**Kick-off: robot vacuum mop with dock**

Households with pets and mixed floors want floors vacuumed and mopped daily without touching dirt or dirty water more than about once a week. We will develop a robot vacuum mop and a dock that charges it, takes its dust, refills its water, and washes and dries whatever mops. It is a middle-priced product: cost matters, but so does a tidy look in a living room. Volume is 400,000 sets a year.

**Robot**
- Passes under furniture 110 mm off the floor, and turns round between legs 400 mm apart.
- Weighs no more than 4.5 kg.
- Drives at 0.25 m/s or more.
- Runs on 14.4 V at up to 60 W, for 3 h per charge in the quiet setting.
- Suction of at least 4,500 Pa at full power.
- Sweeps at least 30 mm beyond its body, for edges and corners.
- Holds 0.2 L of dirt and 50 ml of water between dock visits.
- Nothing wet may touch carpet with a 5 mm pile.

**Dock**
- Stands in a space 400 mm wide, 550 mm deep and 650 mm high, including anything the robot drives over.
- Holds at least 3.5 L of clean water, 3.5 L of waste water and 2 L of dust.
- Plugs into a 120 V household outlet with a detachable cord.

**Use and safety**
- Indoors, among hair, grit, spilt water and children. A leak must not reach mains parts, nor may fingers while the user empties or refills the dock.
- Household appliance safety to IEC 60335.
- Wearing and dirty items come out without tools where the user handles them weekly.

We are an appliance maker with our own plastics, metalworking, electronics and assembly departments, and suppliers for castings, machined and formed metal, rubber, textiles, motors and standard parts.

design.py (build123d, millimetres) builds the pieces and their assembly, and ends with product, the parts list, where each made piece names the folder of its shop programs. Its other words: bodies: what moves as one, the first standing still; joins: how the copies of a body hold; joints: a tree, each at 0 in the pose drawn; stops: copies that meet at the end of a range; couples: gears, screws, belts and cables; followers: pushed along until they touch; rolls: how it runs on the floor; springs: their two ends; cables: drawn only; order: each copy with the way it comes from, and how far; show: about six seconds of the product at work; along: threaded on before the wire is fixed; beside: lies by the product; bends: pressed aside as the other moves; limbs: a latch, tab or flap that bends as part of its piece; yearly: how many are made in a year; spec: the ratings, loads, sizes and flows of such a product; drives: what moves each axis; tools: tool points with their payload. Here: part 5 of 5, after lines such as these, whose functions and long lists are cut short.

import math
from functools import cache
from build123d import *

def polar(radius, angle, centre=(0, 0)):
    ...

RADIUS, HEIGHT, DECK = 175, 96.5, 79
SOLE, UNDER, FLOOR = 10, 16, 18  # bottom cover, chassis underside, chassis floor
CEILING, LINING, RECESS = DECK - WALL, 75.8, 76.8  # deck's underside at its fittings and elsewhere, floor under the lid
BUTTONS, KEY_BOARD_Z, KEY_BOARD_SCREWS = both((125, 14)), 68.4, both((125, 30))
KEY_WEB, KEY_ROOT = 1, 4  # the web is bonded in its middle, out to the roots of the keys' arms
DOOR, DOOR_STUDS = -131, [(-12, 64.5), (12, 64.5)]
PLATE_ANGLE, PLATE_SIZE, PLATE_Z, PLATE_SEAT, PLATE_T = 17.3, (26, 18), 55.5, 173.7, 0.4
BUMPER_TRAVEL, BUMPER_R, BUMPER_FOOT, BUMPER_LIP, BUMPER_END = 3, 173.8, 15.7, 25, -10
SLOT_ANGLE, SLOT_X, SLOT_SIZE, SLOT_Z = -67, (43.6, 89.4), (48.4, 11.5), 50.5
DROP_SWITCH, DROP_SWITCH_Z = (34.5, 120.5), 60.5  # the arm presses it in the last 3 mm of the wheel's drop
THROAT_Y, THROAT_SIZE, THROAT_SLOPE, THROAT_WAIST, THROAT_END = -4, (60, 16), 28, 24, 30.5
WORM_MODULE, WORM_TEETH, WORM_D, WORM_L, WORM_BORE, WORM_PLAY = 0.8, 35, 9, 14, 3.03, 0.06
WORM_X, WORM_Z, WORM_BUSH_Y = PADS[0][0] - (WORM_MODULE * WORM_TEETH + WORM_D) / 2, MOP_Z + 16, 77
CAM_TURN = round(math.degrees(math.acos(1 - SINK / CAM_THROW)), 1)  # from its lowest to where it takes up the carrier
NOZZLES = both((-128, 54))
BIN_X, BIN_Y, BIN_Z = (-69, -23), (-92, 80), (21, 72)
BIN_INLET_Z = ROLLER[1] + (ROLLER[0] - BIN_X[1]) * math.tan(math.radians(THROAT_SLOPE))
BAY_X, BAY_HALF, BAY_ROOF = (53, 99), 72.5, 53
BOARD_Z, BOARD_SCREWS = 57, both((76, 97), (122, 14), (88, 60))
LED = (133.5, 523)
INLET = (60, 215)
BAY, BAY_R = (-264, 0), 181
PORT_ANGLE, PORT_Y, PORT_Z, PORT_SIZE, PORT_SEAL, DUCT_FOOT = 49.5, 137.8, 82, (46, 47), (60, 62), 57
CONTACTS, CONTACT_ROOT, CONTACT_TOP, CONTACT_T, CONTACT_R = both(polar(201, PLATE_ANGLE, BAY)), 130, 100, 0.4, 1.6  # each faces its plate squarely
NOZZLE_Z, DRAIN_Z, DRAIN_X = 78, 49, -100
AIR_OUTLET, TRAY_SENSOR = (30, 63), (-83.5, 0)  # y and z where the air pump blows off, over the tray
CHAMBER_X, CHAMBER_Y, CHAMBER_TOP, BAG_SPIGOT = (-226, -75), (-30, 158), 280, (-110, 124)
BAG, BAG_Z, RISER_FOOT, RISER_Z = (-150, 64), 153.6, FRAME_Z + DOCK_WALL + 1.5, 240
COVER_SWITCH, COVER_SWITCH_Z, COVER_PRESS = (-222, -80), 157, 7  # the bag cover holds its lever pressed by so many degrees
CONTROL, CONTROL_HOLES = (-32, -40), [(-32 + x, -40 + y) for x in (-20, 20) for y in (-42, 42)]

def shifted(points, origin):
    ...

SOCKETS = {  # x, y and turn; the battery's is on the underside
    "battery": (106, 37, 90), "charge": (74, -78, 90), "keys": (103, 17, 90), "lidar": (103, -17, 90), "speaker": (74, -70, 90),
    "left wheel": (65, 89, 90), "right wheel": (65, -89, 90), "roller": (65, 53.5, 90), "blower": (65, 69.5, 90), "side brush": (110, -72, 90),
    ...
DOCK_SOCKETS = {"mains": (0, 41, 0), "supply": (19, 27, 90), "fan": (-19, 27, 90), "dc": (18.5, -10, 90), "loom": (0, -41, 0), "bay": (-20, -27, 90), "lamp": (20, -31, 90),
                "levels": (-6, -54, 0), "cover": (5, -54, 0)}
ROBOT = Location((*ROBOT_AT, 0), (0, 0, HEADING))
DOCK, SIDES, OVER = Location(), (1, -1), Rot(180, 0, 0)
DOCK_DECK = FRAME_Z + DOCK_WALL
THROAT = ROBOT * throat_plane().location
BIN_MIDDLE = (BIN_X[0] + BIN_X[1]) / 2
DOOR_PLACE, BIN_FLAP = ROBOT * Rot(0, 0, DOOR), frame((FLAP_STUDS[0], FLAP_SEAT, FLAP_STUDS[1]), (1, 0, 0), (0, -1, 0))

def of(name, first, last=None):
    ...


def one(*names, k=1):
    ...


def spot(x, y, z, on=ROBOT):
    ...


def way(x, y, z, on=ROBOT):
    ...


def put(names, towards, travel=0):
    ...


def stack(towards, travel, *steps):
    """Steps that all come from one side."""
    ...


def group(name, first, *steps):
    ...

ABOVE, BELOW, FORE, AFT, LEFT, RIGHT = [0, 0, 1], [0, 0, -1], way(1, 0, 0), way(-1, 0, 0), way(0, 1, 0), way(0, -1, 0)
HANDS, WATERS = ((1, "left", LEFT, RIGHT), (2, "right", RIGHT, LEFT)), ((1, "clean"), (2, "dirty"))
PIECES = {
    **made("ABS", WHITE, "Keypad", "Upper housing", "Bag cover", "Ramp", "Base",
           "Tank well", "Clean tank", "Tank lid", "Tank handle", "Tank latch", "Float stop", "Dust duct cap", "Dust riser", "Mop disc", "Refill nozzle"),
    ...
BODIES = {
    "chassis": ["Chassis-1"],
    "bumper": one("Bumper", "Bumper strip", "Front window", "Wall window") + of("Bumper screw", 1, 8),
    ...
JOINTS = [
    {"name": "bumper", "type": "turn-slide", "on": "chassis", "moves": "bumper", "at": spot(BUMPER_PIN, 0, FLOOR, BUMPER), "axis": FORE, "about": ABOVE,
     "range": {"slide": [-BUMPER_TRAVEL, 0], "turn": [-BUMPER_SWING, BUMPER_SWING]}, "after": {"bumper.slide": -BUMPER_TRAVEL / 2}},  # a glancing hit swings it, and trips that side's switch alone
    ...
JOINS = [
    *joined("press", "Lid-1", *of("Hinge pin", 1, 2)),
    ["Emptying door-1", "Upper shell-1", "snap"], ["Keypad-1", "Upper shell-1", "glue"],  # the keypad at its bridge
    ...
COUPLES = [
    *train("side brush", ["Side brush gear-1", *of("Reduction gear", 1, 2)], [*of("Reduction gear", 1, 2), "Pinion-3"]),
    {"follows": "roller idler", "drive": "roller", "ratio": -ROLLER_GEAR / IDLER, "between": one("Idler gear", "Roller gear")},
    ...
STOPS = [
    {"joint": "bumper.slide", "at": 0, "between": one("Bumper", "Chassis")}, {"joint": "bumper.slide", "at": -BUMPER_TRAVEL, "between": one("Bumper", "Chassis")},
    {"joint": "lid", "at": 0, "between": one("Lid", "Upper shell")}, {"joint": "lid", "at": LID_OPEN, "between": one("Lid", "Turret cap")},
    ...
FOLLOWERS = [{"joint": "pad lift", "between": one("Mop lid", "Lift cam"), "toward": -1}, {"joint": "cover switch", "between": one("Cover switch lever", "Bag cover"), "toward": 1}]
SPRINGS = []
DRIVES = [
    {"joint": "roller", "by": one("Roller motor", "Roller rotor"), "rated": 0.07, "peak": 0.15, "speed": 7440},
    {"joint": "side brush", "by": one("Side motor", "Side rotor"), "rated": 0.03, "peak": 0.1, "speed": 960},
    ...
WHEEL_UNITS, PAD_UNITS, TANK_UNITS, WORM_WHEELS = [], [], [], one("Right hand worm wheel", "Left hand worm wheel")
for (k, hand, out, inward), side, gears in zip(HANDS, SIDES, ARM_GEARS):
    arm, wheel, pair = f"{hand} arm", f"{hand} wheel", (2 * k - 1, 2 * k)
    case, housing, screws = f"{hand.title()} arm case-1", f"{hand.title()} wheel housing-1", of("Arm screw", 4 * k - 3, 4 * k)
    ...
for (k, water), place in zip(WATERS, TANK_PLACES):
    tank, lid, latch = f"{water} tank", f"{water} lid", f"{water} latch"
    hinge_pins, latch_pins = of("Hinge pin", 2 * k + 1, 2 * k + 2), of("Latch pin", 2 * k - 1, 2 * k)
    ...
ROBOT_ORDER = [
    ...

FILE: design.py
    group("roller gearbox", "Roller case-1", put(one("Roller motor", "Roller rotor"), RIGHT, 20),
          *stack(LEFT, 20, of("Roller motor screw", 1, 2), "Roller gear pin-1", one("Drive bearing inner", "Drive bearing outer"), "Roller gear-1", "Idler gear-1", "Reduction gear-3", "Roller pinion-1", "Roller case cover-1", of("Roller case screw", 1, 3))),
    group("brush unit", "Brush housing-1", *stack(way(0, 0, 1, THROAT), 20, "Throat-1", "Bellows-1"), put(["@roller"], BELOW, 45), *stack(LEFT, 60, "@roller gearbox", of("Roller case screw", 4, 5))),
    *stack(ABOVE, 80, "@brush unit", of("Clamp plate", 1, 2), of("Clamp screw", 1, 2)),
    *WHEEL_UNITS,
    group("side motor", "Side case cover-1", put(one("Side motor", "Side rotor"), ABOVE, 10), *stack(BELOW, 10, of("Motor screw", 5, 6), "Pinion-3")),
    group("side gearbox", "Side case-1", *stack(ABOVE, 35, of("Gear pin", 5, 6), "Side brush gear-1", "Reduction gear-1", "Reduction gear-2", "@side motor", of("Side case screw", 1, 3))),
    *stack(ABOVE, 70, "@side gearbox", of("Side mount screw", 1, 2)),
    group("lift drive", one("Lift motor", "Lift shaft"), put(["Lift cam-1"], RIGHT, 12)),
    *stack(ABOVE, 60, "@lift drive", "Clamp plate-3", "Clamp screw-3"),
    group("worm drive", one("Mop motor", "Mop rotor"), *stack(LEFT, 30, "Right hand worm-1", "Worm bush-1"), *stack(RIGHT, 70, "Mop motor plate-1", of("Mop motor screw", 1, 2), "Left hand worm-1", "Worm bush-2")),
    *(group(f"worm wheel {k}", WORM_WHEELS[k - 1], *stack(BELOW, 20, f"Magnet-{k}", one("Pad bearing inner", "Pad bearing outer", k=k))) for k in (1, 2)),
    group("mop lid", "Mop lid-1", put(of("Bush", 3, 4), ABOVE, 10)),
    group("mop gearbox", "Mop case-1", *stack(ABOVE, 40, "@worm drive", "@worm wheel 1", "@worm wheel 2", "@mop lid", of("Mop screw", 1, 6))),
    *stack(ABOVE, 70, "@mop gearbox", of("Pad spring", 1, 2), of("Guide washer", 1, 2), of("Guide screw", 1, 2), "Lift sensor-1", "Sensor screw-4"),
    group("refill valve", "Refill valve-1", put(["Check valve-1"], FORE, 10)),
    group("water tank", "Water tank-1", put(["Water tank lid-1"], ABOVE, 10), put(["@refill valve"], AFT, 15)),
    *stack(ABOVE, 70, "@water tank", of("Tank screw", 1, 2)),
    group("rear panel", "Rear panel-1", put(["Rear window-1", *of("Charging plate", 1, 2)], AFT, 15), put(["Dock transceiver-1"], FORE, 20)),
    put(["@rear panel"], AFT, 40),
    group("air duct", "Air duct-1", put(["Air duct lid-1"], ABOVE, 10), put(["Duct gasket-1"], RIGHT, 10), put(["Blower seal-1"], BELOW, 10)),
    group("bin", "Bin-1", put(["Bin flap-1"], RIGHT, 10), *stack(ABOVE, 55, "Filter-1", "Bin lid-1")),
    *stack(ABOVE, 70, of("Panel screw", 1, 2), one("Blower", "Blower impeller"), "@air duct", of("Duct screw", 1, 2), "Emptying cover-1"),
    {"put": ["Emptying gasket-1"], "path": [way(0, 8, 0), [0, 0, 70]]},
    *stack(ABOVE, 70, "@bin", "Main board-1", of("Board screw", 1, 6), one("Lidar base", "Lidar head"), of("Lidar screw", 1, 4), one("Obstacle sensor", "Wall sensor"), of("Sensor screw", 1, 3)),
    group("top", "Upper shell-1", *stack(ABOVE, 15, "Turret cap-1", "Lid-1"), put(["Emptying door-1"], way(*polar(1, DOOR), 0), 10),
          *({"put": of("Hinge pin", k), "path": [way(0, 13 * s, 0), [0, 0, -70]]} for k, s in zip((1, 2), SIDES)),
          *stack(BELOW, 70, of("Turret screw", 1, 3), "Keypad-1", "Key board-1", of("Key board screw", 1, 2), of("Bumper switch", 1, 2), of("Switch screw", 1, 2))),
    put(["@top"], ABOVE, 90), put(of("Shell screw", 1, 6), BELOW, 90),
    group("bumper", "Bumper-1", put(["Front window-1"], FORE, 15), put(["Wall window-1"], way(*polar(-1, SLOT_ANGLE), 0), 15)),
    {"put": ["@bumper"], "path": [[0, 0, 3], way(200, 0, 0)]},
    group("guard", "Roller guard-1", put(["Scraper-1"], BELOW, 10)),
    *stack(BELOW, 60, "Bumper strip-1", of("Bumper screw", 1, 8), of("Battery pad", 1, 2), "Battery-1", "Bottom cover-1", of("Cover screw", 1, 5), "Screw plug-1", "@guard", "Side brush-1", "Brush screw-1"),
    *PAD_UNITS,
]

OUT, BACK = [-1, 0, 0], [1, 0, 0]
DOCK_ORDER = [
    group("bay", "Dock frame-1", *stack(BELOW, 90, "Dust duct cap-1", "Beacon-1", "Contact screw-3"), *stack(OUT, 40, "Beacon window-1", "Refill nozzle-1"), put(["Drain socket-1"], BACK, 20),
          *(put(of("Port seal", k), [*polar(-1, s * PORT_ANGLE), 0], 25) for k, s in zip((1, 2), SIDES)),
          *({"put": of("Dock contact", k), "path": [[0, 0, -1.3], [*polar(110, s * PLATE_ANGLE), 0]]} for k, s in zip((1, 2), SIDES)), put(of("Contact screw", 1, 2), BELOW, 90)),
    group("fan", one("Dust fan", "Dust fan impeller"), *stack([0, 1, 0], 70, "Fan ring-2", "Fan ring-1", "Fan seal-1")),
    group("chamber", "Bag chamber-1", put(["Chamber gasket-1"], OUT, 10)),
    group("strainer", "Strainer-1", put(["Drain tube-1"], ABOVE, 20)),
    group("fan cover", "Fan cover-1", put(["Exhaust filter-1"], BACK, 10)),
    group("well", "Tank well-1", put([*of("Hose barb", 1, 2), "Waste barb-1"], BELOW, 15), put(["Level sensor-1"], BACK, 40), put(["Level sensor-2"], ABOVE, 10)),
    group("hood", "Upper housing-1", *stack(BACK, 20, "Status light-1", "Status lamp-1"), *stack(BELOW, 230, "@well", of("Hood screw", 1, 4))),
    group("dock", "Lower housing-1", put(of("Foot", 1, 4), BELOW, 10), put(["Base-1"], ABOVE, 290), put(of("Base screw", 1, 4), BELOW, 20),
          *stack(ABOVE, 290, of("Dock pump boot", 1, 2), one("Clean water pump", "Air pump", "Water valve", "Heater", "Dryer blower", "Tray sensor"), of("Valve screw", 1, 2) + of("Dryer screw", 1, 4),
                 "Dryer duct-1", of("Dryer screw", 5, 6), "Wash tray-1",
                 "@bay", of("Frame screw", 1, 4), "Dust riser-1", one("Cover switch", "Cover switch lever"), "@chamber"),
          {"put": ["@fan"], "path": [[0, -3, 0], [0, 0, 290]]}, *stack(ABOVE, 290, "@fan cover", one("Power supply", "Control board"), of("Deck screw", 1, 15), "Drip shield-1", of("Shield screw", 1, 2)),
          put(["Mains inlet-1"], BACK, 30), *stack(ABOVE, 290, "@hood", of("Well screw", 1, 4)), put(of("Tank sleeve", 1, 3), ABOVE, 290),
          {"put": ["@strainer"], "path": [[-16, 0, 0], [0, 0, 18], [-200, 0, 0]]}, *stack(OUT, 200, "Dust bag-1", "Bag cover-1", "Ramp-1"), *TANK_UNITS),
]


def members(steps):
    for step in steps:
        yield from members(step["steps"]) if "group" in step else (name for name in step["put"] if name[0] != "@")


def cable(d, finish, points, on=ROBOT, last="chassis"):
    """A cable or hose through these points; its far end is on the body named last."""
    runs = [Vector(b) - Vector(a) for a, b in zip(points, points[1:])]
    heading = [runs[0], *(a + b for a, b in zip(runs, runs[1:])), runs[-1]]
    return {"d": d, "finish": finish, "through": [[last if k == len(runs) else "chassis", spot(*p, on), way(*h.normalized(), on)] for k, (p, h) in enumerate(zip(points, heading))]}


def cores(socket, d, points, **words):
    """A red and a black wire side by side to a load, with a sheathed cable for its signals; or that cable alone."""
    if socket not in TWO_WIRES:
        return [cable(d, "black rubber", points, **words)]
    wires = [(0.25, 0.25, "#c0281e rubber"), (-0.25, -0.25, "black rubber"), (0.45, -0.45, "#8d9094 rubber")][:3 if socket in SIGNALS else 2]
    return [cable(round(0.65 * d, 1), finish, [(x + dx * d, y + dy * d, z) for x, y, z in points], **words) for dx, dy, finish in wires]


def pack_lead(pin, d, finish):
    x, y = SOCKETS["battery"][0], SOCKETS["battery"][1] + 3.96 * (pin - 2.5)
    return cable(d, finish, [(x, y, BOARD_Z - 6), (x, y, 42), (x + 7, y, 33), (x + 7, y, 24), (x - 1, y, 20), (BAY_X[1] - 2.7, y, 22)])


def lead(socket, d, *points, last="chassis"):
    x, y, _ = SOCKETS[socket]
    return cores(socket, d, [(x, y, BOARD_Z + 6), (x, y, BOARD_Z + 9), *points], last=last)


def rear_lead(socket, d, y, z, *points, last="chassis"):
    """Through the gap between the bin and the right wheel housing."""
    return lead(socket, d, (SOCKETS[socket][0] - 8, SOCKETS[socket][1] - 4, 72), (40, y, z), (-20, y, z), (-76, y, z), *points, last=last)


def dock_lead(socket, d, *points):
    x, y = shifted([DOCK_SOCKETS[socket][:2]], CONTROL)[0]
    return cores(socket, d, [(x, y, DOCK_DECK + 14), (x, y, DOCK_DECK + 24), *points], on=DOCK)


def wet_lead(socket, d, *points):
    """Down through the deck, to the parts behind the bay."""
    return dock_lead(socket, d, (-30, -98, 182), (-29, -110, 165), (-29, -110, 138), *points)


HOSE = "#d8dde0 rubber"
SIGNALS = {"left wheel", "right wheel", "lift", "blower"}  # four cores to each encoder; speed input and tacho of the blower
TWO_WIRES = SIGNALS | {"roller", "side brush", "mop", "pump", "speaker", "left drop", "right drop", "mains", "supply", "dc", "fan", "lamp", "loom", "cover"}
# Robot rails: pack 14.4 V by "battery" (AWG 16, and the thermistor's wire), through a 10 A fuse and the main switch, which the power key or the dock closes and the controller holds.
#   A charger of its own takes 20 V from the rear plates by "charge" and gives the pack 1.5 A, up to 16.8 V. 5 V 2 A and 3.3 V 2 A come from two converters.
#   14.4 V: H-bridges limited to 0.7 A for "left wheel" and "right wheel", 2 A for "roller", 1.8 A for "mop" and 0.4 A for "lift"; low-side switches for "side brush" and "pump" (0.3 A).
#   The controller reads the current of all six motors, and stops one that jams. "blower" (3.8 A, on two contacts a pole) has its own driver. 5 V: "lidar", and the amplifier of "speaker".
#   3.3 V: the encoders, cliff, wall, carpet, obstacle, bumper and drop sensors, "lift top" (the lift's home), "transceiver" (the two-way link to the dock) and "keys". No axis has a brake.
#   The lifted pads turn while the robot backs into the dock, and their rims help it up the ramp's rails.
#   The power key and the drop switches stop the robot: the controller then pulls all driver inputs low; a long press, or a low pack, opens the main switch.
# Dock rails: 120 V 7 A by "mains", through a 10 A fuse to "supply" and through a relay to "fan"; the relay's coil is fed through "cover". 20 V 5 A back by "dc"; 3.3 V 0.1 A on the control board.
#   The pads are washed with water that the nozzle passes through the robot's tank and pump; the surplus runs out of the tank's overflow into the tray.
#   20 V: "loom" has the pumps (0.3 A each), valve, dryer fan and heater (2.3 A); "bay" has the contacts (1.5 A, live only with the robot on them) and, at 3.3 V, the beacon.
#   3.3 V: "lamp", and "levels": the floats of both tanks and the tray's sensor, any of which stops the pumps.
CABLES = [
    pack_lead(1, 2.4, "#c0281e rubber"), pack_lead(2, 2.4, "black rubber"), pack_lead(4, 1.2, "white rubber"),
    *lead("keys", 1.2, (104, 28, 71), (103, 60, 72), (109, 69, 72), (114, 60, 72), (110, 38, 72), (109, 9, 72), (112, 1.5, 71.5), (117, 0, 71.5)),  # this and the bumper leads are plugged in with the shell held up
    *lead("lidar", 1.4, (98, -17, 71), (92, -15, 68), (88.2, -13.3, 67)),
    *lead("obstacle", 1.4, (146, -8, 70), (153, -8, 66), (154, -8, 61)),
    *lead("wall", 1.2, (84, -100, 70), (80, -128, 66), (79.5, -137, 60), (79.5, -137.7, 56)),
    *lead("carpet", 1.2, (145, -35, 69), (149, -38, 60), (146, -38, 42), (133, -36, 31), (131, -36, 24)),
    *lead("roller", 1.8, (58, 50, 71), (52, 46, 66), (49, 41.5, 57), (44, 41, 54.5), (43, 44.2, 54.9), last="brush float"),
    *lead("side brush", 1.4, (117, -75, 69), (124, -80, 60), (125, -82, 52)),
    *lead("blower", 2.6, (60, 78, 72), (50, 100, 66), (25, 101.5, 54), (-20, 101, 50), (-40, 104, 47), (-47.5, 106.6, 46)),
    *rear_lead("mop", 1.8, -98, 65, (-96, -72, 64), (-108, -10, 66), (WORM_X, 14, 62), (WORM_X, 17, 55), (WORM_X, 17, WORM_Z + 13.4), last="pad lift"),
    *rear_lead("lift", 1.6, -102, 65, (-84, -80, 66), (-78, 15, 66), (-80, 29, 52), (-83, 30.5, 42), (-83, 30.5, 37)),
    *rear_lead("pump", 1.4, -98, 67.5, (-108, -92, 66), (-118, -80, 56), (-120, -76.5, 52), (-122.5, -76, 50)),
    *rear_lead("speaker", 1.2, -102, 67.5, (-112, -70, 70), (-120, 50, 70), (-131, 76, 52), (-134.5, 78, 23)),
    *rear_lead("lift top", 1.2, -100, 63.4, (-81, -84, 63.4), (-78, -34, 62), (-82, -16, 58), (-82, -14, 52)),
    *rear_lead("transceiver", 1.2, -98, 70, (-120, -50, 72), (-148, -20, 72), (-157, -12, 66), (-158.5, -8, 57), (-162.5, -6, 55.5)),
    *rear_lead("charge", 1.4, -102, 70, (-124, -66, 72.5), (-146, -51, 72), (-156, -49.5, 67), (-161, -50.2, 65.3)),
    *rear_lead("charge", 1.4, -100, 72.5, (-124, -30, 72.5), (-142, 40, 72), (-156, 49.5, 67), (-161, 50.2, 65.3)),
    *(run for (_, hand, *_), s in zip(HANDS, SIDES) for run in (
        *lead(f"{hand} wheel", 2, (60, s * 93, 71), (56, s * 97, 62), (57, s * 97.2, 50), (54.2, s * 97.2, 42.1), last=f"{hand} arm"),
        *lead(f"{hand} drop", 1, (72, s * 100, 73), (66, s * 110, 75.05), (32, s * 119, 75.05), (23, s * 120.5, 74.8), (21, s * 120.5, 70), (21, s * 120.5, 63), (23, s * 120.5, DROP_SWITCH_Z)),
        *lead(f"{hand} bumper", 1.2, (96, s * 100, 71), (88, s * 126, 68), (95, s * 127, 61), (101, s * 112, 60), (104, s * 99, 63), (110, s * 94, 63), (116, s * 97, 63), (116, s * 100, 63)),
        *lead(f"{hand} front cliff", 1.2, (137, s * 52, 69), (146, s * 50, 62), (147, s * 48, 48), (147, s * 48, 38)),
        *lead(f"{hand} side cliff", 1.2, (89, s * 106, 69), (90, s * 115, 58), (87, s * 126, 43), (81, s * 133, 41), (80, s * 134, 38)))),
    cable(5, HOSE, [(-134, -46, 23), (-134, -49, 23.4), (-134, -54.5, 26.5), (-134, -58, 35), (-134, -55.8, 42), (-133, -48.7, 53), (-132.5, -46.5, 60), (-132.6, -50, 68.5), (-133, -58.5, 72),
                    (-133.4, -67, 68.5), (-133.5, -70.1, 63), (-133.5, -70.5, 60)]),
    cable(5, HOSE, [(-133.5, -81.5, 60), (-133.3, -81.1, 63), (-132.1, -78.3, 68.5), (-128.8, -70.5, 72), (-125.4, -62.7, 68.5), (-124, -59.5, 58), (-127.5, -54.7, 36), (*NOZZLES[1], FLOOR + 8)]),
    cable(5, HOSE, [(-124, -59.5, 58), (-124, -44, 62), (-123, 0, 63), (-124, 46, 61), (-128, 54, 42), (*NOZZLES[0], FLOOR + 8)]),  # it branches from the last at a tee
    *dock_lead("mains", 4, (-35, 20, 205), (-34, 52, 214), (-18.6, *INLET)),
    *dock_lead("supply", 3, (-18, 0, 188), (-30, 16, 180), (-30, 16, 168)),
    *dock_lead("dc", 3, (-12, -20, 198), (-18, 66, 198), (-30, 84, 182), (-30, 84, 168)),
    *dock_lead("fan", 4, (-50, -50, 190), (-43, -100, 174), (-52, -117, 156), (-66, -118, 152), (-80, -118, 152.5), (-98, -118, 168), (-110.5, -118, 185.5)),
    *dock_lead("lamp", 1.4, (-26, -90, 205), (-30, -110, 222), (-30, -109, 250), (-30, -40, 280), (-30, 120, 286), (-100, 156, 289.5), (-212, 142, 290), (-226, 136, 320), (-226, LED[0], 480), (-228.9, LED[0], LED[1] - 8)),
    *wet_lead("loom", 1.4, (-28, -106, 70), (-34, -101, 42), (-36, -101, 31)),
    *wet_lead("loom", 2, (-16, -70, 90), (-24, 56, 72), (-35, 59, 18), (-36, 47, 9.5), (-30, 10, 14), (-24, -12, 20)),
    *wet_lead("loom", 1.4, (-20, -70, 105), (-28, 55, 80), (-30, 72, 40), (-34.7, 74.7, 30)),
    *wet_lead("loom", 1.4, (-18, -70, 110), (-14, 60, 100), (-22, 106, 52), (-30.5, 110, 30)),
    *wet_lead("loom", 1.4, (-14, -70, 100), (-14, 55, 75), (-16, 65, 48), (-18, 70, 40)),
    *wet_lead("bay", 1.4, (-45, -85, 126), (-58, -72, 129.5), (-66, -68, CONTACT_ROOT - 0.2)),
    *wet_lead("bay", 1.4, (-42, -70, 122), (-50, 50, 127), (-58, 67, 129.5), (-66, 68, CONTACT_ROOT - 0.2)),
    *wet_lead("bay", 1.2, (-44, -70, 126), (-62, -22, 118), (-74.6, -16, 116)),
    *dock_lead("cover", 1.6, (-42, -135, 178), (-66, -154, 170), (-198, -154, 167), (-210, -142, 167), (-207, -100, 165), (-207, -86, 159), (-210.5, -82, COVER_SWITCH_Z)),
    *wet_lead("levels", 1.2, (-12, -70, 85), (-22, 58, 68), (-33, 61, 20), (-34, 47, 9.5), (-56, 20, 10), (-81, 4, 14)),
    # Behind the well, these leads and the hoses lie in loops: they are put on with the hood held 120 above its seat.
    *dock_lead("levels", 1.2, (-35, -102, 205), (-35, -111, 222), (-33, -111, 255), (-28, -100, 300), (-29, -70, 390), (-29, 40, 390), (-27, 76, 345), (-28, 79.5, 330), (-33, 79.5, 327)),
    *dock_lead("levels", 1.2, (-38, -102, 205), (-38, -111, 222), (-34, -114, 255), (-14, -145, 300), (-14, -140, 440), (-14, -105, 440), (-14, -110, 370), (-20, -85, 370), (-22, -79.5, 470), (-23, -79.5, 484), (-29.5, -79.5, 486.5)),
    cable(7, HOSE, [(-59, 39.5, 284), (-58, 41, 268), (-41, 49, 255), (-23, 58, 285), (-21, 62, 355), (-21, 86, 382), (-21, 110, 355), (-30, 114, 280), (-33, 114, 222), (-34, 113, 165), (-34, 113, 138), (-45, 88, 100), (-48, 83.8, 72)], DOCK),
    cable(7, HOSE, [(-48, 70.2, 72), (-47, 69, 86), (-33, 66, 98), (-20, 73, 80), (-18, 75, 56)], DOCK),
    cable(7, HOSE, [(-18, 85, 56), (-16, 84, 82), (-24, 45, 96), (-48, 4, 79), (-68.3, 0, NOZZLE_Z)], DOCK),
    cable(10, HOSE, [(-68.3, 0, DRAIN_Z), (-59, 0, 52), (-52, 3, 67), (-34, 50, 108), (-22, 100, 116), (-21, 114, 140), (-21, 114, 165), (-20, 117, 222), (-20, 132, 290), (-20, 132, 375), (-20, 95, 415), (-20, 22, 415),
                     (-20, -8, 370), (-21, -12, 285), (-39, -26, 252), (-57, -38, 266), (-59, -39.5, 284)], DOCK),
    cable(7, HOSE, [(-44, 103.2, 72), (-42, 106, 92), (-32, 123, 118), (-30, 126, 138), (-30, 126, 165), (-28, 129, 222), (-16, 146, 280), (-14, 147, 395), (-14, 108, 442), (-14, -10, 442), (-14, -50, 395),
                    (-20, -56, 285), (-40, -68, 255), (-57, -78, 267), (-59, -79.5, 284)], DOCK),
    cable(7, HOSE, [(-44, 116.8, 72), (-45, 116.8, 86), (-60, 100, 100), (-64, 60, 78), (-68, 34, 65), (-77, *AIR_OUTLET), (-85, *AIR_OUTLET)], DOCK),
]

product = {
    "name": "Robot vacuum and mop with washing dock",
    "yearly": 400000,
    "pieces": PIECES,
    "bodies": BODIES,
    "joins": JOINS,
    "joints": JOINTS,
    "stops": STOPS,
    "couples": COUPLES,
    "followers": FOLLOWERS,
    "springs": SPRINGS,
    "bends": [one("Bumper spring", "Bumper"), one("Bellows", "Throat")],
    "limbs": [
        {"name": "emptying door", "of": "Emptying door-1", "box": [[170, -22, 24], [177, 22, 58]], "at": spot(174, 0, 58, DOOR_PLACE), "axis": way(0, -1, 0, DOOR_PLACE), "range": [0, 45]},
        {"name": "bin flap", "of": "Bin flap-1", "box": [[-30, -17, -0.1], [-4, 17, 1.1]], "at": spot(-4, 0, 0.5, BIN_FLAP), "axis": way(0, 1, 0, BIN_FLAP), "range": [0, 55]},
        *({"name": name, "of": "Keypad-1", "box": [[x - 10, y - 10, CEILING - 3], [x + 10, y + 10, DECK + 1]], "at": spot(x, KEY_ROOT * s, CEILING - KEY_WEB / 2), "axis": way(-s, 0, 0), "range": [0, 2.3]}
          for name, (x, y), s in zip(("power key", "home key"), BUTTONS, SIDES)),
    ],
    "rolls": {"along": FORE, "wheels": [["left wheel", "Tyre-1"], ["right wheel", "Tyre-2"], ["caster roller", "Caster roller-1"]]},
    "beside": list(members(DOCK_ORDER)),
    "drives": DRIVES,
    "tools": [{"on": "Bin-1", "at": spot(BIN_MIDDLE, 0, 40), "payload_kg": 0.2}],
    "cables": CABLES,
    "order": [*ROBOT_ORDER, *DOCK_ORDER, put(["@dock"], BACK, 100)],
    "show": [
        {"move": {"lift cam": 180 - CAM_TURN, "lidar": 720}, "seconds": 1},
        {"move": {"roll": 150, "lidar": 1800, "roller": 1440, "side brush": 540, "blower": 3600}, "seconds": 1.5, "steady": True},
        {"move": {"lift cam": 0, "lidar": 2520, "mop rotor": 360 * WORM_TEETH}, "seconds": 1},
        {"move": {"roll": 400, "lidar": 4320, "roller": 3600, "side brush": 1440, "mop rotor": 1800 * WORM_TEETH, "blower": 9000}, "seconds": 2.5, "steady": True},
        {"move": {"bumper.slide": -BUMPER_TRAVEL}, "seconds": 0.3},
    ],
    "spec": {"grams": 3800, "volts": 14.4, "watts": 60, "run_hours": 3, "hot": {"Heater-1": 70},  # the robot alone; the dock adds 8600 g and takes 120 V
             "flows": [{"of": "air", "in": spot(0, 0, THROAT_WAIST, THROAT), "out": spot(BIN_X[1] - 8, THROAT_Y, BIN_INLET_Z), "bore": 14},
                       {"of": "air", "in": [*polar(BAY_R + 12, PORT_ANGLE, BAY), PORT_Z], "out": [BAG_SPIGOT[0] - 30, BAG_SPIGOT[1], RISER_Z], "bore": 22}]},
}
